Hi, we've got enough interest from survey and security customers to start a VTOL fixed-wing reconnaissance drone. They work from farm tracks and forest clearings: no runway, no catapult, no net. It has to go straight up, fly on its wing and come straight down again. Plan for 100 a year.

It needs its own steady video camera that sees ahead, to both sides and straight down, and can keep turning without hitting an end stop. On top of that it carries a 2 kg payload box, up to 100 x 100 x 70 mm, with four M4 screws on 80 x 90 mm, fed with 12 V 2 A and Ethernet. Some of those boxes look straight down. I want 45 minutes of cruise with the payload, no faster than 25 m/s or the operator loses the picture. Customers already own 44.4 V chargers, so stay with that voltage. Aim for 12 kg ready to fly, without the payload. Span 3.5 m at most, no packed piece longer than 1.7 m, and one hand tool to rig it in the field.

It will get set down hard, so count on 1.3 m/s with the payload aboard. It also stands in the sun all day, and its skin may get 40 degrees hotter than our workshop. Dry weather only for now. The crew must be able to cut the rotors from the ground or by radio, even when the autopilot has hung. For money, aim at 14,000 euros each in parts and labour, and no more than 30,000 euros of tooling for the whole series. How it's made and who makes it is up to you.

The designer's answer:

**What the numbers ask for**

The parts add up to an estimated 13.7 kg, over the 12 kg asked. I therefore size everything for 15.7 kg with payload, or 154 N. Three cases matter:
- Hover needs about 38 N from each of four rotors.
- For gusts I assume 3 g in cruise, so 231 N of lift on each wing.
- A 1.3 m/s landing with the rotors cut must be absorbed by the legs. With an estimated 18 mm of spring, the peak is about 1.8 kN.

**The same four rotors lift and cruise**

The simpler layout has four fixed lift rotors and a fifth for cruise. Its stopped motors stand across the wind: about 7,800 mm² at 283 Pa gives 2.2 N, against roughly 15 N of total drag. Tilted, the motors lie in line with their booms. I accept four tilt mechanisms for that.

The front rotors hover above their boom ends and the rear ones below. Then the front ones swing forward to pull and the rear ones aft to push. A front rotor that hovered underneath would thrust backwards once swung forward.

The centre of gravity is 398 mm behind the front pivots and 442 mm ahead of the rear ones, so the front pair carries 53 %. It gets 432 mm propellers, the rear pair 356 mm. Hover takes 40 N each in front and 36 N behind. Full power gives 2 × (60 + 54) = 228 N, 1.5 times the weight.

Hover shaft power is 2 × (1.1 N m × 607 rad/s + 0.85 × 827) = 2.7 kW, or about 72 A from the pack with the losses of motors and controllers. Two minutes of that and 45 minutes at 12 A, a fifth more than I expect in cruise, use 11.4 Ah, so the pack has 12 cells and 16 Ah.

**Turning a rotor through 190 degrees**

The front heads travel from hanging, where they park, through cruise to 10 degrees past hover. A crank and pushrod would pass dead centre within that swing. A toothed belt has no dead centre, and it lets the servo lie 80 mm back inside the head.

The thrust line passes through the pivot. If the thrust wanders by 5 % of the radius at full power, 60 N × 10.8 mm = 0.65 N m. The motor's weight adds 0.15. The drive gives 0.9 N m steadily. Stalled at 2.5 N m, the servo pulls 175 N on an 18-tooth pulley, against the belt's 200 N.

Two 6 mm bore ball bearings in an aluminium fork carry the shaft, so thrust bypasses the servo. With the servo stalled and the rotor at full torque, the more heavily loaded one sees about 190 N, against a static rating near 440 N. Hardened pins stop the front heads 2 degrees past their range.

The motor's three silicone cores cross the pivot in a loose outside loop. They are sleeved only in the gland and tied under an ear of the cradle.

**Wings that come off at the fuselage**

A one-piece wing breaks the 1.7 m limit, so each half slides onto a carbon joiner, 24.9 mm outside and 20 inside. At 3 g, 231 N × 0.684 m = 158 N m over 885 mm³ gives 179 MPa at most. Where the 28 mm spar ends and the 16 mm one carries on alone, it is about 171 MPa. Two pins set the incidence and a captive thumb screw locks each wing.

Moulded carbon skins would be lighter, but they need polished moulds, which cost more than plain forming tools. I form 0.5 mm ASA and line it with carbon cloth at 45 degrees, over a foam lattice. Bare ASA, 558 mm long, would grow about 2 mm in the sun; the cloth holds it back. The spar is bonded only at the root rib and slides in the others. The chord stays constant to 610 mm from the centre, so the inner skins of both wings share their tool shapes.

Each boom is a 30 × 1 mm aluminium tube under the wing. Its weakest section is at the 20.5 mm connector hole: 19 N m over about 290 mm³ is 66 MPa at full power. The notch at the hole's edge and the heads' jolt on landing have to be added before release.

**Steering**

The booms end in rotors, so the tail sits on its own carbon tube. A V-tail needs two panels where a cross tail needs three. An aileron at 25 m/s and full travel asks for about 0.26 N m. Its servo gives 0.3 steadily and 0.9 stalled.

**Pack, payload and legs**

The pack sits ahead of the payload, which rides near the centre of gravity, so flying without it hardly shifts the balance. The payload's tray slides in under two lips and plugs itself in. The pack shuts it in, and a chock with one screw holds the pack. For a payload that looks down, the belly lid stays off.

Rigid legs would pass the landing shock to the frames. Mine are 7075 bows, 5 mm thick, tapering from 54 to 12 mm. I estimate up to 430 MPa if two feet touch first, against a yield of 470 to 500. The antenna, the lowest part between the legs, stands 44 mm up and keeps about 26.

**A camera that keeps turning**

Two hollow-shaft motors drive pan and tilt directly, and a slip ring makes the pan endless. Tilt runs from 20 degrees up to 90 down. Moving the balanced ball takes under 0.01 N m of the 0.03 available. Four dampers of 1 N/mm under 0.16 kg give 25 Hz, well below the rotors' 97 and 132 Hz.

**Power, leads and the stop**

Each wing is fed through one blind-mate connector at the root and a second one at the boom. Each side draws 86 A at most through a 150 A solid-state switch. A button at the tail's end and the command receiver each open both switches without the autopilot. In the flank the button would lie between the rotors. The rear blades reach 198 mm behind their pivots and the button lies 403 mm behind them, so a hand that comes from behind stays 205 mm clear. The button is bonded into the tail block, where no nut could be reached, and its lead runs through the tail tube. Hoses from a pitot tube and two static ports run to the airspeed sensor.

**Making 100 a year without costly moulds**

There are 45 different nylon shapes. Even at 1,000 euros a tool, injection moulding would break the tooling budget, so they are powder-printed. Keels, decks and all ribs but the nylon root ribs are laser-cut plywood. Fork cheeks are laser-cut, then bored. Shafts and pins are turned, and cradles milled. One fork, shaft and cradle serve all four heads. Motors, servos, carbon tubes and electronic modules are bought.

**Assembly and service**

Frames, wing box and tail tube are bonded first, then the shells close round them. Each wing is closed in its skins' own forming tools, which set its twist. The heads are built on the bench and pinned into the booms.

In the field, the joiner goes in, the wings slide on, and the thumb screws are reached through the 64 × 86 mm rear hatch opening. Hatches, belly lid, chock and propellers all take a 2.5 mm hex key.

**Check against the brief**

- Straight up and down: met for thrust, 228 N against 154 N. The change to wing flight and back has to be calculated, then flown.
- Payload box, screws and supply: met. A 70 mm box passes the front frame with 8 mm to spare. Its view straight down: met with the lid off, through a 54 × 90 mm window.
- 45 minutes: to be tested.
- 25 m/s at most: to be tested. I expect 21.5.
- 44.4 V: met.
- 12 kg: missed, at an estimated 13.7. The pack can't give back the 1.7 kg: cut from 3.9 to 2.2 kg, it would hold 9 Ah of the 11.4 needed. So I ask the buyer whether 13.7 kg will do.
- Span: met, 3.10 m. Longest packed piece: met, 1.51 m.
- One tool: met, also for a payload that looks down. The belly lid has M3 cap screws, because button heads of that size would take a 2 mm key.
- Camera directions and endless turning: met. Looking aft, it sees the legs and antenna, and in cruise the front propellers cross its view about 9 to 16 degrees ahead of each side. Steady picture: to be tested.
- Landing at 1.3 m/s: to be tested. The legs and the plywood keels behind the front pair have little reserve: the legs' estimated 430 MPa is only 9 to 14 % below yield. Both need a full calculation before release, and new sizes if they fall short.
- Sun: to be tested. The tail cone's bare ASA, 460 mm long, would grow about 1.7 mm, but its ends are tied to a carbon tube. The stress in shell and glue must be worked out first. Dry weather: met. The cooling openings are open to rain.
- Independent stop: met, by radio or by the button at the tail's end, which must be reached from behind while the rotors turn.
- Cost: not costed. Printed and laser-cut parts, shared skin tools and common head parts serve it. Parts and labour must be priced against the 14,000 euros, and all tooling against the 30,000, before the series starts.

The extra mass narrows the speed range: with payload the wing stalls near 17.7 m/s. A front blade pointing down would pass only 21 mm above the ground as its head swings up, so a Hall sensor lets the controller park the blades along the span first. The tilt has no brake, and the stop also cuts the tilt servos. Whether their gears then hold the front heads up isn't shown; if not, a brake is needed. Taking off the belly lid also removes the main antenna, and the radio then works on a small patch inside. Its range is still to be measured; if short, a second outside antenna is needed.

The model below doesn't have this yet:
- Weight: no release before the buyer has answered.

design.py (build123d, millimetres) builds the pieces and their assembly, and ends with product, the parts list, where each made piece names the folder of its shop programs. Its other words: bodies: what moves as one, the first standing still; joins: how the copies of a body hold; joints: a tree, each at 0 in the pose drawn; loops: pins that close a linkage; couples: gears, screws, belts and cables; cables: drawn only; order: each copy with the way it comes from, and how far; show: about six seconds of the product at work; yearly: how many are made in a year; spec: the ratings, loads, sizes and flows of such a product; drives: what moves each axis; tools: tool points with their payload; balances: it walks, flies, swims or balances. Part 1 of 5:

FILE: design.py
"""Tilt-rotor reconnaissance drone: 3.1 m span, four tilting rotors, V-tail, camera turret.

x runs along the left wing, y aft from the wing's leading edge, z up from the floor.
"""
import math
from functools import cache

from build123d import *


BOND = 0.19  # glue line under a formed skin
SEAT = 0.3  # play of a bonded seat in a printed or laser-cut piece
SEAM = BOND / 2  # each half shell stops this short of its parting
CONE_WALL, POD_WALL, PRINT_WALL, PLY, THICK_PLY = 1.0, 1.7, 1.4, 3, 6
STRIP_W, STRIP_T = 16, 1  # rigid strips, bonded into the left shells, are the lip that the right ones are pressed on
# Each wing skin is lined with carbon cloth at 45 degrees. The box has GJ = 2100 N m2, and a boom pitches on it at 25 Hz
SKIN, CLOTH_T, TAPE_T, RESIN = 0.5, 0.25, 0.3, 0.17
WING_FIT = SKIN + CLOTH_T + 2 * RESIN  # ribs and cores lie so far under the wing's face
TAPE_REBATE, REBATE_RUN = TAPE_T + RESIN, 8  # the cores' noses lie deeper by the glass tape that is wrapped round them

# ---- Wing: x, leading edge, trailing edge
WING_Z, CHORD = 280, 275
WING = ((610, 0, CHORD), (700, 1, 273), (780, 4, 270), (920, 13, 264), (1060, 28, 258), (1185, 48, 253), (1300, 72, 248),
        (1395, 97, 243), (1460, 120, 239), (1510, 145, 233), (1540, 170, 223), (1550, 190, 208))
ROOT_X, JOINT_X, TIP_X, HALF_SPAN = 52, WING[0][0], 1460, WING[-1][0]
THICKNESS, CAMBER, WING_EDGE, TAIL_EDGE = 0.13, 0.02, 1.15, 0.6  # four-digit section, half the trailing edge
SPAR_Y, SPAR_Z, SPAR_D, SPAR_BORE, SPAR_END = 108, 5.5, 28, 25, 700
# The spar is bonded at the root rib alone and slides in the other ribs. 40 K of sun press the skins against their wooden edges
# with under half of what buckles them
OUTER_SPAR_D, OUTER_SPAR_BORE, OUTER_SPAR_X = 16, 13, (400, 1250)
JOINER_BUFFER = (24, 17, 4)  # foam rings take up the scatter of the joiner's length and of the spar rings' places
JOINER_D, JOINER_BORE, JOINER_L = 24.9, 20, 2 * (OUTER_SPAR_X[0] - JOINER_BUFFER[2])  # ground to slide in the spars
SPAR_RINGS = (OUTER_SPAR_X[0], 550, SPAR_END - THICK_PLY)
INNER_RIB, BEARING_RIBS, BEARING_RIB_L = JOINT_X - PLY, (860, 980, 1100, 1220), 44
CORE_NOSE, CORE_END, CORE_GAP, CORE_R, EDGE_STRIP_END = 15, 250, 0.5, 3.1, 270  # the cores are solid so far behind the leading edge
CORE_LAND = 2  # the outer cores' noses end in a narrow land so far behind it
CORE_WEB, CORE_CELL, CELL_R, TIP_CELLS = 5, 130, 4.1, (1260, 1350)  # their webs hold the skins at 56 or less, so that these stay smooth to 5 N/mm
DUCT = (130, 164, 8)  # y from, y to and top of the leads' way under the inner cores
ROOT_RIB, SPAR_SEAT, PIN_SEAT, PIN_SLOT = 10, 28.1, 6, (10, 8.2)  # two pins set the incidence
# Each pin's shank is bonded in the root rib, between its shoulder and a clip DIN 6799 5
PIN_D, PIN_PROUD, PIN_SHANK, PIN_CLIP, PIN_GROOVE_W, PIN_TAIL, PIN_NOTCH = 8, 12, 5.96, (5, 11, 0.7), 0.75, 2.5, (16, 4)
PINS, LOCK_AT, PLUG_AT = ((30, 2), (205, 3.5)), (182, 4.5), (139, 5.3)  # y, z on the root rib
FERRULE_D, FERRULE_L = 8, 9  # keeps the wing's lock screw captive
# Blind-mate connectors: a flat keys each shell, and the socket's contacts float so far each way inside it
PLUG_D, PLUG_L, PLUG_NOSE_D, PLUG_NOSE_L, PLUG_FLANGE_D, PLUG_FLANGE_T, PLUG_KEY, PLUG_FLOAT = 20, 18, 16, 8, 23, 2, 1, 0.8

# ---- Control surfaces
AILERON_Y, AILERON_Z, AILERON_HINGES, SURFACE_GAP = 215, 2.2, (660, 880, 1100, 1320), 1.5
COVE, NOSE, BEVEL = 2.2, 1.4, 27  # the fixed edge and the surface's nose ahead of the hinge line; the nose's bevel
HINGE_D, HINGE_REACH, HINGE_NOTCH = 3, 12, 9
LOCATING_HINGE, HINGE_PLAY, HINGE_FLOAT = AILERON_HINGES[1], 0.05, 0.4  # one hinge locates an aileron; the others float so far each way
AILERON_SERVO = (758, 158)  # x of the arm, y of the output
ARM, ROD_D, EYE_D = 17, 2, 2.05
CLEVIS_L, CLEVIS_W, CLEVIS_THROAT, ROD_LENGTHS = 13, 4.2, 5.5, (45, 18)  # half turns of a clevis set the neutral
SERVO_CASE = (-33.5, -3.5, -23, 7, 5)  # x, y and half thickness about the arm's pivot
SERVO_LUGS, LUG_T, LUG_SEAT = ((-37, -8), (0, -17)), 1.5, -4
SERVO_BAY, COVER_T = (-54, 6, -25, 11), 1.2
BLISTER, BLISTER_HALF, BLISTER_END, BLISTER_WALL = (-1, -10, 12.5), 5.6, 7, 1  # fairs the servo's arm: y, z and radius of its nose about the pivot
SERVO_SOCKET, SERVO_LEAD_Y = (10, 5, 14), 2  # width, height and length of the socket in the bay's wall
HORN_T, HORN_TANG = 2, (6, 18, 1.2)  # y from, y to and top, about the hinge line

# ---- Fuselage: y, half width, bottom, widest line, top, fullness below and above
FUSELAGE = ((-345, 2, 164, 166, 168, 2, 2), (-340, 22, 147, 167, 186, 2.3, 2.2), (-325, 44, 131, 171, 208, 2.7, 2.3),
            (-290, 66, 116, 180, 235, 3.2, 2.5), (-230, 79, 108, 194, 261, 3.6, 2.7), (-120, 85, 106, 214, 288, 3.8, 2.9),
            (0, 85, 111, 232, 307, 3.8, 3), (120, 85, 119, 238, 320, 3.8, 3), (220, 81, 127, 233, 313, 3.6, 3),
            (285, 68, 143, 226, 296, 3.1, 2.7), (340, 45, 172, 223, 274, 2.4, 2.3), (400, 37, 183, 224, 266, 2.2, 2.1),
            (600, 27, 199, 229, 259, 2, 2), (800, 19, 214, 235, 256, 2, 2), (900, 14, 222, 236, 251, 2, 2),
            (935, 8, 228, 236, 244, 2, 2), (944, 2, 234, 236, 238, 2, 2))
POD_DRAFT = 0.03  # slope of keel and back from the seam
NOSE_Y, POD_Y, CONE_Y, BLOCK_Y, END_Y = FUSELAGE[0][0], -8, 340, 800, FUSELAGE[-1][0]  # the joint at POD_Y
HATCH_Z, HATCH_SLOPE, HATCH_GAP, HATCH_SCREWS = 244, 11, 0.5, (-318, -33)
INLET = ((-142, 0), (-128, -34), (-80, 0))  # corners of the cooling inlet: y, and z below the hatch's edge
COAMING, COAMING_T = (-250, -150, -9, 5), 4.5
REAR_HATCH, REAR_HATCH_SCREWS = (38, 95, 215, 10), (101.5, 208.5)  # half width, y from, y to, corner
# The rear hatch presses a foam seal by a third onto a ledge; its screws go into blind inserts outside the seal
HATCH_WAY, HATCH_FLANGE, HATCH_RIB, SEAL_W, SEAL_T, SEAL_ROOM = (32, 112, 198, 6), 5, 8, 4, 3, 2
FRONT_FRAME, REAR_FRAME, WEB = (-30, -2), (225, 237), 3
BOX_PLATE = ((FRONT_FRAME[1], 262), (REAR_FRAME[0], 262), (REAR_FRAME[0], 294), (150, 304), (70, 304), (FRONT_FRAME[1], 291))
BOX_TAB = (268, 286)
FLOOR_Z, FLOOR = 137, (58, -232, 56)  # half width, y from, y to
KEEL, SHELF = ((-242, 114), (-200, 111.5), (-80, 111.5), (-30, 118)), (12, 2)  # y, z of the keels' lower edge; length and thickness of the floor's shelf
PACK, PACK_Y, STRAP_Y, STRAP_W, STRAP_T = (130, 180, 78), 40, (-115, -60), 25, 1.5  # the pack sets the balance at y = 93, 20 ahead of the neutral point
PACK_ROOM, PACK_PAD_T = (3, 6.5), 3  # room at each side of the pack and over it, for its scatter and swelling; the foam behind it
# A padded chock ahead of the pack holds pack and payload to 9 g: two tongues take the push into the floor, and one screw holds it down
CHOCK, CHOCK_WEB, CHOCK_TONGUE, CHOCK_SCREW, CHOCK_SEAT, CHOCK_PAD_T = (60, 55, 26), (20, 2.5), (15, -152, 12, 8), -170, 6, 4
DECK_Z, DECK, DECK_SCREW = 231, (42, -40, 224), (34, -35)
BOARD, BOARD_Y, BOARD_HOLES, BOARD_LIFT, BOARD_T = (72, 64), 57, (62, 54), 5, 2
BATTERY_PADS, WING_PADS, PAD_Y, OUTLET_Y = (6, -6), (11, 21), 25, 13  # x of plus and minus, y from the board's middle
BATTERY_HOLE, WING_HOLE = 5, 4.4  # for leads of 10 and 6 mm2
# The lid is a blank: for a payload that looks down it stays off, antenna and all, and the radio works on its second antenna
TUB, TUB_WALL, LID, LID_T = (48, 50, 215, 8), 3, (46, 52, 160), 1.5
LID_SCREWS = tuple((s * 39, y) for s in (1, -1) for y in (LID[1] + 7, LID[2] - 7))
SCOOP = (32, 106, 117)  # half width, z from, z to
PITOT, PITOT_D = (14, 169, -372, -316), 4  # x, z, y from, y to
HOSE_D, NIPPLE_D, NIPPLE_BARB, NIPPLE_L = 3, 2, 2.4, 9  # silicone hose 3 x 1.6 is pushed over each nipple
STATIC_Y, STATIC_D, STATIC_DEPTH = 680, 6, 4.5  # static ports in both flanks of the tail cone, where the pressure is true within 2 % of the dynamic one
ANTENNA_Y, ANTENNA_D, ANTENNA_L, ANTENNA_DISH, STUD_D = 108, 38, 56, (22, 4), 10
SWITCH_Y, SWITCH_ROOM = 935, 24  # the arming switch ends the tail, 205 behind the rear blades' reach; the room round it for a finger
# The payload, up to 110 x 120 x 78, is screwed to a tray that slides under two lips and plugs itself in; the pack then shuts it in
TRAY, TRAY_T, TRAY_FLANGE, PAYLOAD_Y, PAYLOAD_HOLES = (50, PACK_Y + PACK_PAD_T, 223), 1.5, 25, 105, (80, 90)
TRAY_LIP, FRAME_POST = (62, 92, 3), 6  # y from, y to and width of the lips; the post that backs the rear legs

LEG_Y, LEG_FLAT, LEG_R, LEG_ARC, LEG_T, LEG_W, LEG_TIP_W, LEG_TAPER, LEG_RAKE = (-203, 188), 24, 105, 86, 5, 54, 12, 1.8, 95
LEG_BLOCK, LEG_PLATE, LEG_HOLES = 7, (40, 48, 6), (28, 34)  # each bow is screwed through solid nylon to a tapped plate
# Beside the rear plate the belly tray's floor is thicker, and two posts take the bow's rear edge up to the rear frame. The air leaves between them
LEG_FLOOR, LEG_POST, AIR_OUTLET = 12, (11, 11), (LEG_PLATE[0] / 2 + 1, LEG_BLOCK + 1, 21)  # a post's width and depth; half width, z from and to over the seat
SOLE_R, SOLE_T, SOLE_L, SHOE_DEPTH = 8, 3.5, 24, 8  # each leg ends in a shoe with a barrel sole
LEG_MID = LEG_R - LEG_T / 2
LEG_SEAT = LEG_R - LEG_MID * math.cos(math.radians(LEG_ARC)) + SOLE_R - (SOLE_R - SOLE_T) * math.sin(math.radians(LEG_ARC))

# ---- Tail: distance from the axis, leading edge, trailing edge, in the panel's own frame
TAIL_Y, TAIL_Z, VEE, TAIL_SWEEP = 820, 236, 36, 4
TAIL = ((26, 0, 118), (120, 1, 115), (220, 7, 113), (300, 21, 112), (355, 43, 112), (385, 68, 112), (396, 92, 108))
TAIL_ROOT, RUDDER_Y, RUDDER_X, RUDDER_HINGES, RUDDER_SERVO = TAIL[0][0], 82, (30, 345), (48, 290), (95, 51)
TAIL_ROD, TAIL_PIN = (20, 6, 10, 220), (68, 4, 14, 38)  # y, diameter, from, to; a wall of 1.5 parts each rod's seat from the leads' way
TAIL_TUBE_D, TAIL_TUBE_BORE, TAIL_TUBE_END, SPIGOT = 20, 18, 824, 12

BOOM_X, BOOM_Z, BOOM_D, BOOM_WALL = 475, 250, 30, 1
FRONT_Y, REAR_Y, BOOM_SCREWS, BOOM_BLOCK, BOOM_SEAT = -305, 535, (45, 195), 26, -18.5
BOOM_SLEEVE, BOOM_WASHER, BOOM_NUT = (8, 6, 50), (15, 5.3, 1), (15, 4)  # each screw clamps washer, sleeve and nut, and no plastic
BOOM_PLUG_Y, BOOM_PLUG_Z, BOOM_PLUG_L, BOOM_SOCKET = 140, -11.5, 10, (20, -7, 9)  # the plug's face, the socket's width and z in the wing
SADDLE = ((-75, 20, -20, 0, 20, 2.2, 2.2), (-20, 26, -21, 4, 26, 2.3, 2.3), (60, 31, -21, 14, 34, 2.3, 2.4),
          (190, 30, -21, 18, 36, 2.2, 2.4), (240, 25, -19, 14, 34, 2.1, 2.2), (272, 17, -17, 0, 22, 2, 2))

# ---- Tilt head, about its pivot, y toward the boom
HEAD = ((-33, 2, -2, 0, 2, 2, 2), (-30, 9, -9, 0, 9, 2.1, 2.1), (-22, 16.5, -15, 0, 15, 2.4, 2.4), (-10, 21, -19, 0, 19, 2.8, 2.8),
        (15, 24.5, -23, 0, 23, 3, 3), (60, 26.5, -26, 0, 26, 3.2, 3.2), (105, 26.5, -26, 0, 26, 3.2, 3.2))
FRONT_HEAD = (*HEAD, (170, 24, -24, 0, 24, 2.7, 2.7), (SADDLE[0][0] - FRONT_Y - 0.5, *SADDLE[0][1:]))
REAR_HEAD = (*HEAD, (140, 24.5, -23, 0, 23, 2.6, 2.6), (170, 19, -18.5, 0, 18.5, 2.1, 2.1), (192, 16.6, -16.6, 0, 16.6, 2, 2))
FRONT_VENT, REAR_VENT, VENT = 158, 100, (32, 30)
SERVO_CHEEK, BELT_CHEEK, FORK_NOSE, FORK_END = (11, 6, 31), (-15, 4, 28), 9.5, 139  # x of the inner face, thickness, height
FORK_SCREWS, FAIRING_SCREWS, FAIRING_SEAT = ((123, -5), (134, -5)), ((44, 0), (124, 8)), 21.5
LEAD_Y, LEAD_D, LEAD_LOOP, LOOP_R, GLAND_D, GLAND_FLATS, GLAND_H, GLAND_THREAD = 18, 7, 70, 21, 12, 15, 21, 7
PHASE_D, PHASE_LAY = 3, ((0.9, -1.5), (-1.8, 0), (0.9, 1.5))  # a core, and the y, z of each in the gland's sleeve
PHASE_PITCH = 3.8  # under the ear the cores lie flat, so that they pass well clear of the motor's bell
EAR, EAR_R, TIE_X, TIE, TIE_NOTCH = (38.5, 13), 9.5, 34, (2.5, 1.1), (5, 7.5)
PHASE_X, PHASE_Z, PHASE_PLUG = 0.5, (-6, 0, 6), (4, 5.5, 4)  # the motor's three plugs in the controller: pin, sleeve and its length
# A Hall sensor in each front motor tells its controller where the blades stand; its thin three-core lead runs with the phases
INDEX_D, INDEX_LAY, INDEX_X, INDEX_PLUG = 1.2, (2.6, 0), 6.2, (3.2, 5.4)  # the lead, its y, z in the gland's sleeve, and x, width and height of its plug
TONGUE, COLLAR_D, COLLAR_L, PLUG_SPIGOT, PLUG_BORE, BOOM_PIN = (118.5, -13, 2), 35, 3, 30, 24, 157
LEAD_SLOT = (14, 9, 6.7)  # length, width, height over the boom's axis: the controller's plug passes
SHAFT_D, SHAFT_BORE, SHAFT_COLLAR, SHAFT_FLAT = 5.98, 6, 8, 0.7  # slides into bearings and pulley
CRADLE_BORE, SHAFT_SEAT, SEAT_LEAD, CRADLE_HUB, HUB_END = 7, 7.02, 0.5, 12, 9  # the cradle is pressed on over 12, up to the collar, and then pinned
BEARING_D, BEARING_SEAT, BEARING_W, BEARING_LIP, BEARING_FLANGE = 13, 12.99, 5, 10.5, (15, 1)  # bearings 686 and F686 in N7 seats
STOP_D, STOP_L, STOP_PROUD, STOP_PAST, STOP_REACH = 4, 20, 1, 2, (10, 12)  # pins stop the cradle so many degrees past its range
STOP_SEAT = 3.97  # reamed under size, so that the stop pins are pressed in
CRADLE_T, CRADLE_W, CRADLE_TOP, CRADLE_DROP, CRADLE_PLATE, CRADLE_D, CRADLE_CHAMFER = 6, 16, 9, 40, 3.5, 38, 2
# Belt T5: the stalled servo pulls 175 N of the 200 that it bears
BELT_PITCH, BELT_W, BELT_TEETH, BELT_X, BIG_TEETH, SMALL_TEETH, BELT_C = 5, 10, 51, -8.6, 20, 18, 79.98
BELT_BACK, BELT_LAND, BELT_TOOTH = 0.58, 0.42, ((0.89, 1.2), (1.32, 0))  # half width, depth
# Both pulleys have the zero-backlash T5 tooth gap, which the belt's teeth fill, so that the cradle follows the servo's sensor
PULLEY_GROOVE = ((0.8, 1.25), BELT_TOOTH[1])
TILT_CASE, TILT_AXIS, TILT_UP, TILT_DOWN, TILT_EARS, TILT_HOLES = (40.4, 20), 10.1, 12.5, 13, (54.5, 2.5), (49.5, 10)  # standard servo face
BELT_TAKE_UP, NUT_PLATE = 0.6, (7, 17, 3)  # the servo slides so far each way to tighten the belt
TILT_MID = BELT_C - TILT_AXIS + TILT_CASE[0] / 2
TILT_SCREWS = tuple((TILT_MID + a * TILT_HOLES[0] / 2, b * TILT_HOLES[1] / 2) for a in (-1, 1) for b in (-1, 1))
ESC, ESC_PLUG, ESC_PLUG_Z = (-2.5, SERVO_CHEEK[0], 32, 61, -19, 19), (13, 8, 12), (14.8, -16.5)  # z of the supply's and the servo's plug
FRONT_TILT, REAR_TILT = [0, 190], [-10, 95]  # front: 0 hanging at rest, 90 cruise, 180 hover; rear: 0 hover, 90 cruise

# ---- Rotors: motor diameter and height; propeller diameter, pitch and coning
# Hover with 2 kg of payload: 40 N at 5800 rpm and 1.1 N m in front, 36 N at 7900 rpm and 0.85 N m behind.
# Full power: 60 N and 54 N, 1.5 times that weight. Both pitches still pull at 18 m/s.
FRONT_MOTOR, REAR_MOTOR, MOTOR_BASE, MOTOR_PCD, PROP_PCD = (60, 28), (52, 43), 5, 25, 12
FRONT_PROP, REAR_PROP, HUB_D, HUB_H = (432, 254, 1.5), (356, 229, 0), 24, 7
BLADE = ((0.04, 14, 0), (0.14, 20, 15), (0.25, 30, 26), (0.4, 34, 30), (0.6, 30, 30), (0.8, 22, 30), (0.93, 14, 30), (1, 5, 30))  # radius, chord, steepest angle
PROP_ANGLES = (41, -5, 44, 100)  # at rest: left front, left rear, right front, right rear

# ---- Turret, about the ball's centre
TURRET_Y, TURRET_Z, BALL_R, BALL_FLAT, BALL_SPLIT, BALL_WALL = -282, 98, 30, 24.5, -14, 1.6
BALL_BACK = (30, 22, 1)  # the round cap on its back, and the ring in it
YOKE_IN, YOKE_OUT, YOKE_W, YOKE_TOP, YOKE_T, YOKE_CAP = 28, 37, 30, 39, 3, 1.8
GIMBAL_D, GIMBAL_H, GIMBAL_PCD, GIMBAL_BORE, GIMBAL_WALL = 28, 12, 18, 6, 2
CAMERA, WINDOW_D, WINDOW_T, WINDOW_Y, BALL_SCREW_Z = (11, -20, 14, 12), 22, 1.5, -27, 21.5
WELL_R, WELL_Z, WELL_T, WELL_WAY, PAD = 46, 158, 3, 26, (24, -176)
# The turret hangs on four silicone dampers, which tune it to about 25 Hz, and pans without end on a slip ring
DAMPER_PITCH, DAMPER_D, DAMPER_H, DAMPER_NECK, DAMPER_HEAD, SLIP_RING = 44, 11, 8, 5.5, (7.5, 1.5), (12.4, 17)
TILT_RANGE, BALL_STOP, BALL_STOP_PAST = [-90, 20], (3, 11), 21  # diameter and radius of the lugs that stop the ball 5 degrees past its range
TURRET_SEAT = 9.02  # reamed for bearing 684
GNSS_POSTS, GNSS_Y, GNSS_Z = 28, -280, 186

# ---- Avionics: x, y and z from and to, all
DECK_TOP = DECK_Z + PLY
PACK_BOX = (-PACK[0] / 2, PACK[0] / 2, PACK_Y - PACK[1], PACK_Y, FLOOR_Z + PLY, FLOOR_Z + PLY + PACK[2])
PACK_PAD = (-TRAY[0], TRAY[0], PACK_Y, TRAY[1], PACK_BOX[4] + 2 * TRAY_T, PACK_BOX[4] + TRAY_FLANGE)
CHOCK_Y = PACK_BOX[2] - PACK_PAD_T
CHOCK_PAD = (-CHOCK[0] / 2, CHOCK[0] / 2, CHOCK_Y, CHOCK_Y + CHOCK_PAD_T, PACK_BOX[4] + 2, PACK_BOX[4] + CHOCK[2])
MAIN_SOCKET, MAIN_PLUG = (-15, 15, -36, -16, DECK_TOP, DECK_TOP + 14), (-15, 15, -56, -36, DECK_TOP + 2, DECK_TOP + 14)
POWER_MODULE, AUTOPILOT_PAD = (-13, 13, -12, 8, DECK_TOP, DECK_TOP + 14), (-20, 20, 140, 204, DECK_TOP, DECK_TOP + 4)
AUTOPILOT, RECEIVER = (-22, 22, 137, 207, DECK_TOP + 4, DECK_TOP + 26), (-41, -28, 160, 195, DECK_TOP, DECK_TOP + 14)
REGULATOR, REGULATOR_X, REGULATOR_Y = (-10, 10, -14, 14, DECK_TOP, DECK_TOP + 12), (-30, 0, 30), (-14, 112, -14)  # 12 V, 5 V, 7.4 V
DRIVE_SWITCH, DRIVE_SWITCH_X = (-8.5, 8.5, 100, 148, DECK_TOP, DECK_TOP + 16), 32.5
AIRSPEED, AIRSPEED_NIPPLES = (28, 41, 198, 213, DECK_TOP, DECK_TOP + 14), (DECK_TOP + 10, DECK_TOP + 4.5)  # z for total and static pressure
TRAY_Z, HEEL_Y, HEEL_TOP, RADIO_Z = FLOOR_Z + PLY, TUB[2] - TUB_WALL, FLOOR_Z + PLY + 5, LEG_SEAT + LEG_BLOCK + LEG_PLATE[2]
PAYLOAD_SOCKET = (-35, -11, HEEL_Y, REAR_FRAME[0], HEEL_TOP, HEEL_TOP + 10)
PAYLOAD_PLUG = (*PAYLOAD_SOCKET[:2], HEEL_Y - 15, HEEL_Y, TRAY_Z + TRAY_T, PAYLOAD_SOCKET[5])
RADIO, ENCODER = (-30, 30, 174, 202, RADIO_Z, RADIO_Z + 16), (-22, 22, -246, -226, WELL_Z + WELL_T, WELL_Z + WELL_T + 16)
PATCH_ANTENNA = (TUB[0] - TUB_WALL - 1, TUB[0] - TUB_WALL, 165, 205, RADIO_Z + 3, RADIO_Z + 15)
COMPASS = (58, 74, REAR_FRAME[0] - 7, REAR_FRAME[0], 176, 192)  # far from pack, power leads and motors
GIMBAL_DRIVER = (-15, 15, -266, -248, WELL_Z + WELL_T, WELL_Z + WELL_T + 7)

SIDES = (("Left", 1), ("Right", -1))
ON_BASE = (Align.CENTER, Align.CENTER, Align.MIN)
CUT, KEEP = Mode.SUBTRACT, Mode.INTERSECT


# ================================================================ features and lofted bodies
def slab(x0, x1, y0, y1, z0, z1, mode=Mode.ADD):
    """A block between two corners."""
    with Locations(((x0 + x1) / 2, (y0 + y1) / 2, (z0 + z1) / 2)):
        return Box(abs(x1 - x0), abs(y1 - y0), abs(z1 - z0), mode=mode)


def rod(d, start, end, mode=Mode.ADD):
    """A round boss or hole between two points."""
    way = Vector(end) - Vector(start)
    with Locations(Plane(start, z_dir=way).location):
        return Cylinder(d / 2, way.length, align=ON_BASE, mode=mode)


def window(u0, u1, v0, v1, r, mode=Mode.ADD):
    """A rounded rectangle between two corners of a sketch."""
    with Locations(((u0 + u1) / 2, (v0 + v1) / 2)):
        return RectangleRounded(abs(u1 - u0), abs(v1 - v0), r, mode=mode)


def solve(f, value, low, high):
    """Where the rising function f reaches value."""
    for _ in range(22):
        mid = (low + high) / 2
        low, high = (mid, high) if f(mid) < value else (low, mid)
    return (low + high) / 2


@cache
def fairing_curve(rows):
    """Steps and slopes of a smooth curve through rows that never overshoots them."""
    steps = [math.hypot(b[0] - a[0], max(abs(v - u) for u, v in zip(a[1:5], b[1:5]))) for a, b in zip(rows, rows[1:])]
    rates = [[(v - u) / h for u, v in zip(a, b)] for a, b, h in zip(rows, rows[1:], steps)]
    inner = ([2 * p * q / (p + q) if p * q > 0 else 0 for p, q in zip(a, b)] for a, b in zip(rates, rates[1:]))
    return steps, [rates[0], *inner, rates[-1]]


def along(rows, s):
    """The row that lies s along that curve."""
    (steps, slopes), k = fairing_curve(rows), 0
    while k < len(steps) - 1 and s > steps[k]:
        s, k = s - steps[k], k + 1
    t, h = s / steps[k], steps[k]
    a, b, c, d = (1 + 2 * t) * (1 - t) ** 2, t * (1 - t) ** 2 * h, t * t * (3 - 2 * t), t * t * (t - 1) * h
    return [a * u + b * p + c * v + d * q for u, v, p, q in zip(rows[k], rows[k + 1], slopes[k], slopes[k + 1])]


def run_to(rows, x):
    return solve(lambda s: along(rows, s)[0], x, 0, sum(fairing_curve(rows)[0]))


def row_at(rows, x):
    return (x, *along(rows, run_to(rows, x))[1:])


def hull_point(rows, s, turn, inset=0.0):
    """A point of a hull, turn radians above its widest line, moved inset along the inward normal."""
    lean = POD_DRAFT if rows is FUSELAGE else 0

    def on(s, turn):
        y, w, bottom, mid, top, below, above = along(rows, s)
        c, v = math.cos(turn), math.sin(turn)
        h, n = (top - mid, above) if v > 0 else (mid - bottom, below)
        r = (abs(c / w) ** n + abs(v / h) ** n) ** (-1 / n)
        return r * c, y, mid + r * v * (1 - lean * r * abs(c) / h)

    p = on(s, turn)
    if not inset:
        return p
    u, v = ([b - a for a, b in zip(p, q)] for q in (on(s + 0.01, turn), on(s, turn + 0.0001)))
    normal = [u[i - 2] * v[i - 1] - u[i - 1] * v[i - 2] for i in range(3)]
    normal[0] *= abs(p[0]) > 1e-6  # the seam stays in the middle
    return tuple(a - inset * n / math.hypot(*normal) for a, n in zip(p, normal))


@cache
def hull(rows, y0, y1, inset=0.0):
    """The solid inside a hull from y0 to y1, inset from its outer face."""
    length, half = sum(fairing_curve(rows)[0]), 20 if rows is FUSELAGE else 12
    s0, s1 = (solve(lambda s: hull_point(rows, s, 0, inset)[1], y, 0, length) for y in (y0, y1))
    count, rings = min(max(round((s1 - s0) / (half / 2)), 3), 40), []
    for k in range(count + 1):
        s = s0 + (s1 - s0) * k / count
        y, side = y0 if k == 0 else y1 if k == count else hull_point(rows, s, 0, inset)[1], []
        for turn in (math.pi * (i / half - 0.5) for i in range(half + 1)):
            here = solve(lambda s: hull_point(rows, s, turn, inset)[1], y, max(s - 8, 0), min(s + 8, length)) if inset else s
            x, _, z = hull_point(rows, here, turn, inset)
            side.append((x, y, z))
        ring = [Vector(p) for p in side + [(-x, y, z) for x, y, z in side[-2:0:-1]]]
        keel = [(ring[1] - ring[-1]) / 2, (ring[0] - ring[-2]) / 2]
        rings.append(Wire([Edge.make_spline(ring, keel, periodic=True, parameters=list(range(len(ring) + 1)), scale=False)]))
    return Solid.make_loft(rings)


def spine(y, inset=0.0):
    """A plane on the fuselage's top line, its z along the outward normal."""
    s = run_to(FUSELAGE, y)
    outer, inner = (Vector(hull_point(FUSELAGE, s, math.pi / 2, depth)) for depth in (0, 1))
    normal = Vector(0, outer.Y - inner.Y, outer.Z - inner.Z).normalized()
    return Plane(Vector(0, outer.Y, outer.Z) - normal * inset, x_dir=(1, 0, 0), z_dir=normal)


def flank(y, turn):
    """A plane on the fuselage's left side, turn degrees above its widest line, its z along the outward normal."""
    outer, inner = (Vector(hull_point(FUSELAGE, run_to(FUSELAGE, y), math.radians(turn), depth)) for depth in (0, 1))
    return Plane(outer, z_dir=outer - inner)


def chord_at(plan, x):
    return (0, plan[0][2]) if x <= plan[0][0] else row_at(plan, x)[1:]


def foil_side(plan, x, side, inset=0.0, start=None, end=None, rebate=0.0):
    """The upper (1) or lower (-1) line of the section at x, as y, z from start to end; its nose lies deeper by the rebate."""
    (le, te), (camber, edge) = chord_at(plan, x), (CAMBER, WING_EDGE) if plan is WING else (0, TAIL_EDGE)

    def on(s):
        half = 5 * THICKNESS * (0.2969 * math.sqrt(s) - 0.126 * s - 0.3516 * s ** 2 + 0.2843 * s ** 3 - 0.1036 * s ** 4)
        mean = camber * ((0.8 * s - s * s) / 0.16 if s < 0.4 else (0.2 + 0.8 * s - s * s) / 0.36)
        return le + (te - le) * s, (te - le) * (half + side * mean) + edge * s

    def moved(s):
        depth = inset + rebate * min(max(1 - ((te - le) * s - CORE_NOSE) / REBATE_RUN, 0), 1)
        if s == 0:
            return le + depth, 0
        (y, z), (y2, z2) = on(s), on(s * 1.0001)
        length = math.hypot(y2 - y, z2 - z)
        return y + depth * (z2 - z) / length, side * (z - depth * (y2 - y) / length)

    s0 = 0 if start is None else solve(lambda s: moved(s)[0], start, 0.01, 1)
    s1 = solve(lambda s: moved(s)[0], te if end is None else end, 0.01, 1.05)
    steps = [1 - math.cos(math.pi * k / 36) for k in range(19)] if start is None else [k / 6 for k in range(7)]
    points = [moved(s0 + (s1 - s0) * f) for f in steps]
    if start is not None:
        points[0] = (start, points[0][1])
    return [*points[:-1], (te if end is None else end, points[-1][1])]


def curve(x, points):
    return Edge.make_spline([Vector(x, y, z) for y, z in points], parameters=list(range(len(points))))


def closed(*edges):
    """A wire of these curves, each joined to the next by a line."""
    return Wire([e for a, b in zip(edges, [*edges[1:], edges[0]]) for e in (a, Edge.make_line(a @ 1, b @ 0))])


def foil(plan, x, inset=0.0, start=None, end=None, rebate=0.0):
    """The outline of the section at x."""
    upper, lower = (foil_side(plan, x, side, inset, start, end, rebate) for side in (1, -1))
    return closed(curve(x, upper[::-1] + lower[1:])) if start is None else closed(curve(x, upper[::-1]), curve(x, lower))


def stations(plan, x0, x1, step=45):
    s0, s1 = run_to(plan, x0), run_to(plan, x1)
    count = max(round((s1 - s0) / step), 2)
    return [x0, *(along(plan, s0 + (s1 - s0) * k / count)[0] for k in range(1, count)), x1]


@cache
def panel(plan, x0, x1, inset=0.0, start=None, end=None, step=45, rebate=0.0):
    """The solid inside a wing or tail panel from x0 to x1."""
    return Solid.make_loft([foil(plan, x, inset, start, end, rebate) for x in ((x0, x1) if x1 <= plan[0][0] else stations(plan, x0, x1, step))])


def flat_section(x, end):
    """The room between the wing's skins at x, laid on the XY plane."""
    return Face(Plane.YZ.offset(x).to_local_coords(foil(WING, x, WING_FIT, end=end)))


def wing_z(x, y, side):
    """The height of that room's roof (1) or floor (-1)."""
    return foil_side(WING, x, side, WING_FIT, end=y)[-1][1]


def keyed(d):
    """The outline of a connector's barrel or of its seat, with a flat toward +x."""
    with BuildSketch() as barrel:
        Circle(d / 2)
        with Locations((d - PLUG_KEY, 0)):
            Rectangle(d, d, mode=CUT)
    return barrel.sketch


def mirrored(part):
    return mirror(part, about=Plane.YZ)


# ================================================================ wing
COVE_Y, PLUG_SEAT = AILERON_Y - COVE, PLUG_D + SEAT
INNER_SKIN, OUTER_SKIN = (ROOT_X + BOND, JOINT_X - SEAM), (JOINT_X + SEAM, TIP_X - BOND)
INNER_BAYS = ((ROOT_X + ROOT_RIB, BOOM_X - BOOM_BLOCK / 2), (BOOM_X + BOOM_BLOCK / 2, INNER_RIB))
OUTER_BAY = (JOINT_X + PLY + SEAM, TIP_X - SPIGOT - CORE_GAP)
SKIN_HOLES = (*((y, BOOM_SLEEVE[0] + 0.5) for y in BOOM_SCREWS), (BOOM_PLUG_Y, PLUG_NOSE_D + 2))
AS_SKIN, AS_LINING = (0, SKIN), (SKIN + RESIN, SKIN + RESIN + CLOTH_T)  # the two layers' depths under the face


def skin(side, span, end=None, depths=AS_SKIN):
    def section(x):
        outer, inner = ([(p[0][0], side * SEAM), *p[1:]] for p in (foil_side(WING, x, side, depth, end=end) for depth in depths))
        return closed(curve(x, outer), curve(x, inner[::-1]))

    return Solid.make_loft([section(x) for x in (stations(WING, *span) if end else span)])


def servo_bay(at, gap=0.0):
    """The opening under a surface's servo."""
    x0, x1, y0, y1 = SERVO_BAY
    with BuildSketch() as bay:
        window(at[0] + x0 + gap, at[0] + x1 - gap, at[1] + y0 + gap, at[1] + y1 - gap, 3.5 - gap)
    return bay.sketch


def inner_upper_layer(depths):
    with BuildPart() as layer:
        add(skin(1, INNER_SKIN, depths=depths))
    return layer.part


@cache
def inner_lower_layer(depths):
    with BuildPart() as layer:
        add(skin(-1, INNER_SKIN, depths=depths))
        for y, d in SKIN_HOLES:
            with Locations((BOOM_X, y)):
                Hole(d / 2)
    return layer.part


@cache
def outer_upper_layer(depths):
    with BuildPart() as layer:
        add(skin(1, OUTER_SKIN, COVE_Y, depths))
    return layer.part


@cache
def outer_lower_layer(depths):
    with BuildPart() as layer:
        add(skin(-1, OUTER_SKIN, COVE_Y, depths))
        extrude(servo_bay(AILERON_SERVO), amount=-30, mode=CUT)
    return layer.part


def make_inner_upper_skin():
    return inner_upper_layer(AS_SKIN)


def make_left_inner_lower_skin():
    return inner_lower_layer(AS_SKIN)


def make_left_outer_upper_skin():
    return outer_upper_layer(AS_SKIN)


def make_left_outer_lower_skin():
    return outer_lower_layer(AS_SKIN)


def nose_tape(spots):
    """Glass tape, wrapped wet round the cores' foam noses, which press it against both skins as the wing is closed."""
    def section(x):
        end = chord_at(WING, x)[0] + CORE_NOSE - 1
        outer, inner = (foil_side(WING, x, 1, depth, end=end)[::-2] + foil_side(WING, x, -1, depth, end=end)[2::2] for depth in (WING_FIT, WING_FIT + TAPE_T))
        return closed(curve(x, outer), curve(x, inner[::-1]))

    with BuildPart() as tape:
        add(Solid.make_loft([section(x) for x in spots]))
    return tape.part


def make_inner_nose_tape():
    return nose_tape((INNER_BAYS[0][0] + CORE_GAP, INNER_RIB - CORE_GAP))


@cache
def make_left_outer_nose_tape():
    return nose_tape(stations(WING, *OUTER_BAY))


def edge_strip_corners():
    return [(y, round(wing_z(ROOT_X, y, side), 2)) for y, side in ((CORE_END + BOND, -1), (EDGE_STRIP_END, -1), (EDGE_STRIP_END, 1), (CORE_END + BOND, 1))]


def make_trailing_edge_strip():
    """Joins the inner skins at the trailing edge."""
    with BuildPart() as strip:
        with BuildSketch(Plane.YZ.offset(INNER_SKIN[0])):
            Polygon(*edge_strip_corners(), align=None)
        extrude(amount=INNER_SKIN[1] - INNER_SKIN[0])
    return strip.part


def core_span(bay, rear):
    """Where an inner core starts and ends; behind the spar it leaves room for the root plug."""
    x0, x1 = INNER_BAYS[bay]
    return max(x0, ROOT_X + PLUG_L + 2 if rear else 0) + SEAM, x1 - SEAM


def core_cell(x0, x1, front, rear, rows=2):
    """Windows that leave a web all round and between them, as features of the sketch being built; front is that edge's y at x0 and at x1."""
    for k in range(rows):
        (a0, b0), (a1, b1) = ((y + CORE_WEB + (rear - y - CORE_WEB) * k / rows, y + (rear - y - CORE_WEB) * (k + 1) / rows) for y in front)
        outline = Wire.make_polygon([(x0 + CORE_WEB, a0), (x1 - CORE_WEB, a1), (x1 - CORE_WEB, b1), (x0 + CORE_WEB, b0)])
        add(Face(outline.fillet_2d(CELL_R, outline.vertices())), mode=CUT)


def inner_core_plan(bay, rear):
    """The core beside the root rib is notched for the front pin's clip."""
    (x0, x1), (wide, deep) = core_span(bay, rear), PIN_NOTCH
    y0, y1 = (SPAR_Y + SPAR_D / 2 + CORE_GAP, CORE_END) if rear else (0, SPAR_Y - SPAR_D / 2 - CORE_GAP)
    notched, front, cells = bay == 0 and not rear, y0 if rear else CORE_NOSE - CORE_WEB, round((x1 - x0) / CORE_CELL)
    start = x0 + deep * notched
    pitch = (x1 - start - CORE_WEB) / cells
    with BuildSketch() as plan:
        Polygon((x0, y0), (x1, y0), (x1, y1), (x0, y1), align=None)
        if notched:
            window(x0 - wide, start, PINS[0][0] - wide / 2, PINS[0][0] + wide / 2, CORE_R, CUT)
        for k in range(cells):
            core_cell(start + k * pitch, start + (k + 1) * pitch + CORE_WEB, (front, front), y1)
    return plan.sketch


def inner_room():
    return panel(WING, ROOT_X, JOINT_X, WING_FIT, end=CORE_END + 5, rebate=TAPE_REBATE)


def outer_room():
    return panel(WING, *OUTER_SKIN, WING_FIT, end=COVE_Y, rebate=TAPE_REBATE)


def inner_core(bay, rear):
    """A lattice of rigid foam that carries the skins; the cores also space the ribs and the boom block along the spar."""
    body, plan = inner_room(), inner_core_plan(bay, rear)
    with BuildPart() as core:
        extrude(plan, amount=30, both=True)
        add(body, mode=KEEP)
        if rear:
            slab(ROOT_X, JOINT_X, DUCT[0], DUCT[1], -30, DUCT[2], CUT)
    return core.part


def make_long_nose_core():
    return inner_core(0, False)


def make_short_nose_core():
    return inner_core(1, False)


def make_long_rear_core():
    return inner_core(0, True)


def make_short_rear_core():
    return inner_core(1, True)


SERVO_FRAME = tuple(AILERON_SERVO[k // 2] + edge + wall for k, (edge, wall) in enumerate(zip(SERVO_BAY, (-6, 2, -2, 2))))
SERVO_GROOVE = (*(AILERON_SERVO[1] + SERVO_LEAD_Y + s * (SERVO_SOCKET[0] / 2 + 2) for s in (-1, 1)), AILERON_Z + SERVO_SOCKET[1] / 2 + 1)


def outer_core_plan():
    """Open from the root for the spars, their bearing ribs and the servo's frame."""
    (x0, x1), end = OUTER_BAY, AILERON_Y - HINGE_REACH - CORE_GAP
    edge = lambda *spots: [chord_at(WING, x)[0] + CORE_NOSE - CORE_WEB for x in spots]
    nose, rib = [(x, chord_at(WING, x)[0] + CORE_LAND) for x in stations(WING, x0, x1)], BEARING_RIB_L / 2 + CORE_R
    frame = [side + gap for side, gap in zip(SERVO_FRAME, (-1.5, 1.5, -1.5, 1.5))]
    with BuildSketch() as plan:
        with BuildLine():
            Spline(*nose)
            Polyline(nose[-1], (x1, end), (x0, end), nose[0])
        make_face()
        for d, reach in ((SPAR_D, SPAR_END), (OUTER_SPAR_D, OUTER_SPAR_X[1])):
            window(ROOT_X, reach + 5, SPAR_Y - d / 2 - CORE_GAP, SPAR_Y + d / 2 + CORE_GAP, CORE_R, CUT)
        with Locations(*[(x + THICK_PLY / 2, SPAR_Y) for x in BEARING_RIBS]):
            SlotOverall(2 * rib, 2 * CORE_R, rotation=90, mode=CUT)
        window(*frame, CELL_R, CUT)
        core_cell(x0, SPAR_END + 10, edge(x0, SPAR_END + 10), SPAR_Y - SPAR_D / 2 - CORE_GAP)
        core_cell(x0, frame[0], [SPAR_Y + SPAR_D / 2 + CORE_GAP] * 2, end)
        core_cell(*frame[:2], [frame[3]] * 2, end, 1)
        for k, (a, b) in enumerate(zip((SPAR_END + 10 - CORE_WEB, *(x + THICK_PLY for x in BEARING_RIBS)), BEARING_RIBS)):
            core_cell(a, b, edge(a, b), SPAR_Y - OUTER_SPAR_D / 2 - CORE_GAP, 2 if k < 2 else 1)
            core_cell(max(a, frame[1]), b, [SPAR_Y + OUTER_SPAR_D / 2 + CORE_GAP] * 2, end)
        for a, b in zip(TIP_CELLS, (TIP_CELLS[1] + CORE_WEB, x1)):
            core_cell(a, b, edge(a, b), end)
    return plan.sketch


@cache
def make_left_outer_core():
    body, plan = outer_room(), outer_core_plan()
    with BuildPart() as core:
        extrude(plan, amount=30, both=True)
        add(body, mode=KEEP)
        slab(JOINT_X, SERVO_FRAME[0], SERVO_GROOVE[0], SERVO_GROOVE[1], -30, SERVO_GROOVE[2], CUT)
    return core.part


def joint_rib(x, end):
    """One of the two ribs where the inner and the outer panel meet."""
    section = flat_section(x, end)
    with BuildPart() as rib:
        with BuildSketch():
            add(section)
            with Locations((SPAR_Y, SPAR_Z)):
                Circle((SPAR_D + SEAT) / 2, mode=CUT)
            window(132, 178, -2, 9, 4, CUT)
            window(32, 86, -5, 12, 6, CUT)
        extrude(amount=PLY, dir=(0, 0, 1))
    return rib.part


def make_inner_rib():
    return joint_rib(JOINT_X, CORE_END)


def make_outer_rib_a():
    return joint_rib(JOINT_X + PLY, COVE_Y - THICK_PLY)


def bearing_rib(x):
    """Hands the skins' lift to the outer spar."""
    section = flat_section(x + THICK_PLY, COVE_Y)
    with BuildPart() as rib:
        with BuildSketch():
            add(section)
            with Locations((SPAR_Y, SPAR_Z)):
                Rectangle(BEARING_RIB_L, 60, mode=KEEP)
                Circle((OUTER_SPAR_D + SEAT) / 2, mode=CUT)
        extrude(amount=THICK_PLY, dir=(0, 0, 1))
    return rib.part


def make_outer_rib_b():
    return bearing_rib(BEARING_RIBS[0])


def make_outer_rib_c():
    return bearing_rib(BEARING_RIBS[1])


def make_outer_rib_d():
    return bearing_rib(BEARING_RIBS[2])


def make_outer_rib_e():
    return bearing_rib(BEARING_RIBS[3])


def make_rear_spar():
    """Closes the wing ahead of the aileron; x is the span and y the height."""
    spots = stations(WING, JOINT_X, TIP_X - SPIGOT - 0.5, 90)
    upper, lower = ([(x, wing_z(x, COVE_Y, side)) for x in spots] for side in (1, -1))
    with BuildPart() as spar:
        with BuildSketch():
            with BuildLine():
                Spline(*lower)
                Line(lower[-1], upper[-1])
                Spline(*upper[::-1])
                Line(upper[0], lower[0])
            make_face()
            with Locations(*[(x, AILERON_Z) for x in AILERON_HINGES]):
                Circle((HINGE_D + 0.2) / 2, mode=CUT)
        extrude(amount=THICK_PLY, dir=(0, 0, 1))
    return spar.part


def make_spar_ring():
    with BuildPart() as ring:
        with BuildSketch():
            Circle((SPAR_BORE - SEAT) / 2)
            Circle((OUTER_SPAR_D + SEAT) / 2, mode=CUT)
        extrude(amount=THICK_PLY)
    return ring.part


def make_root_rib():
    """The spar's seat and the pin holes are bored in one set-up, so that any wing fits any fuselage."""
    section = flat_section(ROOT_X, CORE_END)
    with BuildPart() as rib:
        with BuildSketch():
            add(section)
            window(40, 88, -7, 16, 7, CUT)
            window(156, 174, -3, 12, 4, CUT)
        extrude(amount=ROOT_RIB, dir=(0, 0, 1))
        for at, d in (((SPAR_Y, SPAR_Z), SPAR_SEAT), (LOCK_AT, 6), *((pin, PIN_SEAT) for pin in PINS)):
            with Locations(at):
                Hole(d / 2)
        extrude(keyed(PLUG_SEAT).moved(Pos(*PLUG_AT)), amount=ROOT_RIB, mode=CUT)
    return rib.part

def make_incidence_pin():
    """Its shoulder is z = 0."""
    with BuildPart() as pin:
        rod(PIN_D, (0, 0, -PIN_PROUD), (0, 0, 0))
        chamfer(pin.edges().group_by(Axis.Z)[0], 1)
        rod(PIN_SHANK, (0, 0, 0), (0, 0, ROOT_RIB))
        rod(PIN_CLIP[0], (0, 0, ROOT_RIB), (0, 0, ROOT_RIB + PIN_GROOVE_W))
        rod(PIN_SHANK, (0, 0, ROOT_RIB + PIN_GROOVE_W), (0, 0, ROOT_RIB + PIN_TAIL))
        chamfer(pin.edges().group_by(Axis.Z)[-1], 0.3)
    return pin.part


BOOM_NUT_Z = BOOM_Z + BOOM_SEAT + BOOM_SLEEVE[2] - WING_Z


def make_boom_block():
    """The hard point over a boom; its socket and its nuts slide in from the side."""
    body = Pos(-ROOT_X - BOOM_BLOCK / 2, 0, 0) * panel(WING, ROOT_X, ROOT_X + BOOM_BLOCK, WING_FIT, end=CORE_END, rebate=TAPE_REBATE)
    (nut, nut_t), (socket, z0, z1) = BOOM_NUT, BOOM_SOCKET
    with BuildPart() as block:
        add(body)
        with BuildSketch(Plane.YZ):
            with Locations((SPAR_Y, SPAR_Z)):
                Circle((SPAR_D + SEAT) / 2)
            window(8, 34, -3.5, 6.5, 4)
            window(18, 34, -5.5, 9.5, 4)
            window(57, 90, -8, 17, 4)
            window(154, 183, -4.5, 12, 4)
            window(207, 236, -1, 5.5, 3)
            with Locations((BOOM_PLUG_Y, (z0 + z1) / 2)):
                Rectangle(socket + SEAT, z1 - z0 + SEAT)
            with Locations(*[(y, BOOM_NUT_Z) for y in BOOM_SCREWS]):
                Rectangle(nut + SEAT, nut_t + SEAT, align=(Align.CENTER, Align.MIN))
        extrude(amount=BOOM_BLOCK, both=True, mode=CUT)
        for y, d in SKIN_HOLES:
            rod(d, (0, y, -20), (0, y, BOOM_NUT_Z + 1), CUT)
        for y in BOOM_SCREWS:
            rod(6, (0, y, BOOM_NUT_Z), (0, y, BOOM_NUT_Z + 10), CUT)
    return block.part


@cache
def make_left_wing_tip():
    outside = panel(WING, TIP_X, HALF_SPAN, step=10)
    spigot = panel(WING, TIP_X - SPIGOT, TIP_X + 1, WING_FIT, 127, COVE_Y - 1)
    room = panel(WING, TIP_X - SPIGOT - 1, 1505, WING_FIT + 1, 152, 204)
    with BuildPart() as tip:
        add([outside, spigot])
        add(room, mode=CUT)
    return tip.part


# ================================================================ control surfaces
def surface_lines(plan, x, y, z):
    """Upper and lower line of a surface hinged at y, z, each from the land of its nose to the trailing edge."""
    lines = []
    for side in (1, -1):
        height = abs(foil_side(plan, x, side, end=y)[-1][1] - z) - 0.8
        corner = y - NOSE + height * math.tan(math.radians(BEVEL))
        lines.append([(y - NOSE, z + side * 0.8), *foil_side(plan, x, side, start=corner)])
    return lines


def surface_body(plan, x0, x1, y, z):
    def section(x):
        upper, lower = surface_lines(plan, x, y, z)
        line = lambda a, b: Edge.make_line((x, *a), (x, *b))
        return Wire([line(*upper[:2]), curve(x, upper[1:]), line(upper[-1], lower[-1]), curve(x, lower[:0:-1]), line(lower[1], lower[0]), line(lower[0], upper[0])])

    return Solid.make_loft([section(x) for x in stations(plan, x0, x1, 60)])


def hinge_notches(hinges, y):
    with BuildSketch() as notches:
        for x in hinges:
            window(x - HINGE_NOTCH / 2, x + HINGE_NOTCH / 2, y - 8, y + COVE + 0.1, 1.6)
    return notches.sketch


def horn_outline():
    """About the hinge line: a tang in the surface, and an eye one servo arm below the hinge."""
    y0, y1, top = HORN_TANG
    with BuildSketch() as horn:
        Polygon((y0, top), (y0, -9), (-2.4, 2.7 - ARM), (2.3, -2.8 - ARM), (y1, -8), (y1, top), align=None)
        with Locations((0, -ARM)):
            Circle(3.7)
            Circle(EYE_D / 2, mode=CUT)
    return horn.sketch


AILERON_X = (JOINT_X + SURFACE_GAP, TIP_X - SURFACE_GAP)
HORN_SLOT = (HORN_TANG[1] - HORN_TANG[0] + 2.6, HORN_T + 0.2)


@cache
def make_left_aileron():
    body, notches = surface_body(WING, *AILERON_X, AILERON_Y, AILERON_Z), hinge_notches(AILERON_HINGES, AILERON_Y)
    with BuildPart() as aileron:
        add(body)
        extrude(notches, amount=20, both=True, mode=CUT)
        for x in AILERON_HINGES:
            rod(HINGE_D + 0.1, (x, AILERON_Y, AILERON_Z), (x, AILERON_Y + HINGE_REACH + 0.5, AILERON_Z), CUT)
        with BuildSketch(Plane.XY.offset(AILERON_Z + HORN_TANG[2] + 0.1)):
            with Locations((AILERON_SERVO[0], AILERON_Y + (HORN_TANG[0] + HORN_TANG[1]) / 2)):
                SlotOverall(*HORN_SLOT, rotation=90)
        extrude(amount=-20, mode=CUT)
    return aileron.part


def make_aileron_horn():
    outline = horn_outline()
    with BuildPart() as horn:
        extrude(outline, amount=HORN_T, dir=(0, 0, 1))
    return horn.part


def servo_seat(at, z):
    """Pocket and screw bosses for a surface's servo, as features of the piece being built."""
    extrude(servo_bay(at).moved(Pos(0, 0, z + SERVO_CASE[4] + 0.1)), amount=-30, mode=CUT)
    for x, y in SERVO_LUGS:
        spot = (at[0] + x, at[1] + y)
        rod(6.4, (*spot, z + LUG_T / 2), (*spot, z + SERVO_CASE[4] + 0.5))
        rod(1.7, (*spot, z), (*spot, z + 6), CUT)


def socket_way(gap=SEAT):
    """Seen along the span, about the servo's pivot: the way that takes its socket and lets a plug through."""
    with BuildSketch(Plane.YZ) as way:
        with Locations((SERVO_LEAD_Y, 0)):
            Rectangle(SERVO_SOCKET[0] + gap, SERVO_SOCKET[1] + gap)
    return way.sketch


@cache
def make_left_servo_frame():
    (x, y), (x0, x1, y0, y1) = AILERON_SERVO, SERVO_BAY
    body, way = panel(WING, *SERVO_FRAME[:2], WING_FIT, *SERVO_FRAME[2:]), socket_way()
    with BuildPart() as frame:
        add(body)
        slab(x + x0, x + x1, y + y0 - 3, y + y1 + 3, AILERON_Z + 7.5, 30, CUT)
        servo_seat(AILERON_SERVO, AILERON_Z)
        extrude(way.moved(Pos(x + x0 + 1, y, AILERON_Z)), amount=-10, mode=CUT)
    return frame.part


def blister(at, z, inset=0.0):
    """The fairing over a servo's arm, or the room in it, which is open aft for the pushrod."""
    y, drop, r = BLISTER
    with BuildPart() as bump:
        with BuildSketch(Plane.YZ.offset(at[0])):
            with Locations((at[1] + y, z + drop)):
                Circle(r - inset)
                Rectangle(2 * r, 2 * (r - inset), align=(Align.MIN, Align.CENTER))
        extrude(amount=BLISTER_HALF - inset, both=True)
        fillet(bump.edges().filter_by(Axis.X, reverse=True).filter_by(Axis.Z, reverse=True), 3 - inset)
    return bump.part


def servo_cover(plan, at, z):
    """A flush patch of the lower surface, with posts that clamp the servo's lugs and a blister over its arm."""
    body, bay = panel(plan, at[0] + SERVO_BAY[0] - 8, at[0] + 15, start=at[1] - 30, end=at[1] + 30), servo_bay(at, 0.3)
    outside, inside = blister(at, z), blister(at, z, BLISTER_WALL)
    with BuildPart() as room:
        add(body.moved(Pos(0, 0, COVER_T)))
        for x, y in SERVO_LUGS:
            rod(6.4, (at[0] + x, at[1] + y, -30), (at[0] + x, at[1] + y, z - LUG_T / 2), CUT)
    with BuildPart() as bump:
        add(outside)
        slab(at[0] - 10, at[0] + 10, at[1] - 20, at[1] + BLISTER_END, -40, z, KEEP)
        add(body.moved(Pos(0, 0, COVER_T / 2)), mode=CUT)
    with BuildPart() as cover:
        extrude(bay.moved(Pos(0, 0, z)), amount=-30)
        add(body, mode=KEEP)
        add(room.part, mode=CUT)
        add(bump.part)
        add(inside, mode=CUT)
        for x, y in SERVO_LUGS:
            rod(2.4, (at[0] + x, at[1] + y, -30), (at[0] + x, at[1] + y, z), CUT)
            rod(4.6, (at[0] + x, at[1] + y, -30), (at[0] + x, at[1] + y, z + LUG_SEAT), CUT)
    return cover.part


@cache
def make_left_wing_servo_cover():
    return servo_cover(WING, AILERON_SERVO, AILERON_Z)


@cache
def make_left_tail_servo_cover():
    return servo_cover(TAIL, RUDDER_SERVO, 0)


# ================================================================ tail
def tail_frame(s):
    return Pos(0, TAIL_Y, TAIL_Z) * Rot(0, -s * VEE, 0) * Rot(0, 0, s * TAIL_SWEEP)


TAIL_LEAD_Y = RUDDER_SERVO[1] + SERVO_LEAD_Y


@cache
def make_left_tail_panel():
    outside, way = panel(TAIL, TAIL_ROOT, TAIL[-1][0], step=12), socket_way()
    bays = [panel(TAIL, x0, x1, 1, y0, y1) for x0, x1, y0, y1 in ((103, 183, 25, 77), (184.5, 262, 25, 77), (263.5, 310, 29, 68), (311.5, 345, 44, 76))]
    with BuildPart() as fin:
        add(outside)
        slab(RUDDER_X[0] - SURFACE_GAP, RUDDER_X[1] + SURFACE_GAP, RUDDER_Y - COVE, 130, -20, 20, CUT)
        add(bays, mode=CUT)
        servo_seat(RUDDER_SERVO, 0)
        extrude(way.moved(Pos(TAIL_ROOT, RUDDER_SERVO[1], 0)), amount=RUDDER_SERVO[0] + SERVO_BAY[0] + 1 - TAIL_ROOT, mode=CUT)
        rod(5, (RUDDER_SERVO[0], TAIL_LEAD_Y, 0), (320, TAIL_LEAD_Y, 0), CUT)  # the powder's way out
        for y, d, _, end in (TAIL_ROD, TAIL_PIN):
            rod(d + SEAT, (TAIL_ROOT, y, 0), (end + 0.5, y, 0), CUT)
        for x in RUDDER_HINGES:
            rod(HINGE_D + SEAT, (x, RUDDER_Y, 0), (x, RUDDER_Y - HINGE_REACH - 0.5, 0), CUT)
    return fin.part


@cache
def make_left_ruddervator():
    body, notches = surface_body(TAIL, *RUDDER_X, RUDDER_Y, 0), hinge_notches(RUDDER_HINGES, RUDDER_Y)
    room, horn = panel(TAIL, 105, 280, 0.9, RUDDER_Y + 3, RUDDER_Y + 21), Plane.YZ.offset(RUDDER_SERVO[0]) * Pos(RUDDER_Y, 0) * horn_outline()
    with BuildPart() as rudder:
        add(body)
        add(room, mode=CUT)
        extrude(horn, amount=HORN_T / 2, both=True)
        extrude(notches, amount=20, both=True, mode=CUT)
        for x in RUDDER_HINGES:
            rod(HINGE_D + SEAT, (x, RUDDER_Y, 0), (x, RUDDER_Y + HINGE_REACH + 0.5, 0), CUT)
        for x in (112, 273):  # powder's way out
            rod(4.2, (x, RUDDER_Y - 3, 0), (x, RUDDER_Y + 5, 0), CUT)
    return rudder.part


def make_tail_block():
    stub, way = panel(TAIL, 2, TAIL_ROOT - 0.1), socket_way()
    stubs = [tail_frame(1) * stub, tail_frame(-1) * stub.mirror(Plane.YZ)]
    with BuildPart() as block:
        add(hull(FUSELAGE, BLOCK_Y, END_Y))
        add(hull(FUSELAGE, BLOCK_Y - SPIGOT, BLOCK_Y + 1, CONE_FIT))
        for piece in stubs:
            add(piece)
        rod(TAIL_TUBE_D + SEAT, (0, BLOCK_Y - SPIGOT, TAIL_Z), (0, TAIL_TUBE_END, TAIL_Z), CUT)
        rod(13, (0, BLOCK_Y, TAIL_Z), (0, TAIL_Y + 35, TAIL_Z), CUT)
        add(hull(FUSELAGE, TAIL_Y + 30, END_Y - 20, 2.5), mode=CUT)
        rod(SWITCH_ROOM, (0, SWITCH_Y, TAIL_Z), (0, END_Y + 1, TAIL_Z), CUT)
        rod(STUD_D + SEAT, (0, END_Y - 21, TAIL_Z), (0, SWITCH_Y + 1, TAIL_Z), CUT)
        for _, s in SIDES:
            extrude(way.moved(tail_frame(s) * Pos(s, RUDDER_SERVO[1], 0)), amount=s * (TAIL_ROOT + 5), mode=CUT)
            for y, d, start, _ in (TAIL_ROD, TAIL_PIN):
                rod(d + SEAT, *((tail_frame(s) * Pos(s * x, y, 0)).position for x in (start - 0.3, TAIL_ROOT + 5)), CUT)
    return block.part


# ================================================================ fuselage
HATCH_FRAME = Pos(0, POD_Y, HATCH_Z) * Rot(HATCH_SLOPE, 0, 0)
POD_FIT, CONE_FIT = POD_WALL + BOND, CONE_WALL + BOND
HEEL = TUB[0] - TUB[3]


def on_hatch(y, z):
    """y, z of a point given along and above the hatch's edge."""
    p = (HATCH_FRAME * Pos(0, y, z)).position
    return p.Y, p.Z


@cache
def shell(y0, y1, wall):
    """The fuselage's skin from y0 to y1."""
    return hull(FUSELAGE, y0, y1) - hull(FUSELAGE, y0 + wall + 0.1 if y0 == NOSE_Y else y0 - 1, y1 + 1, wall)
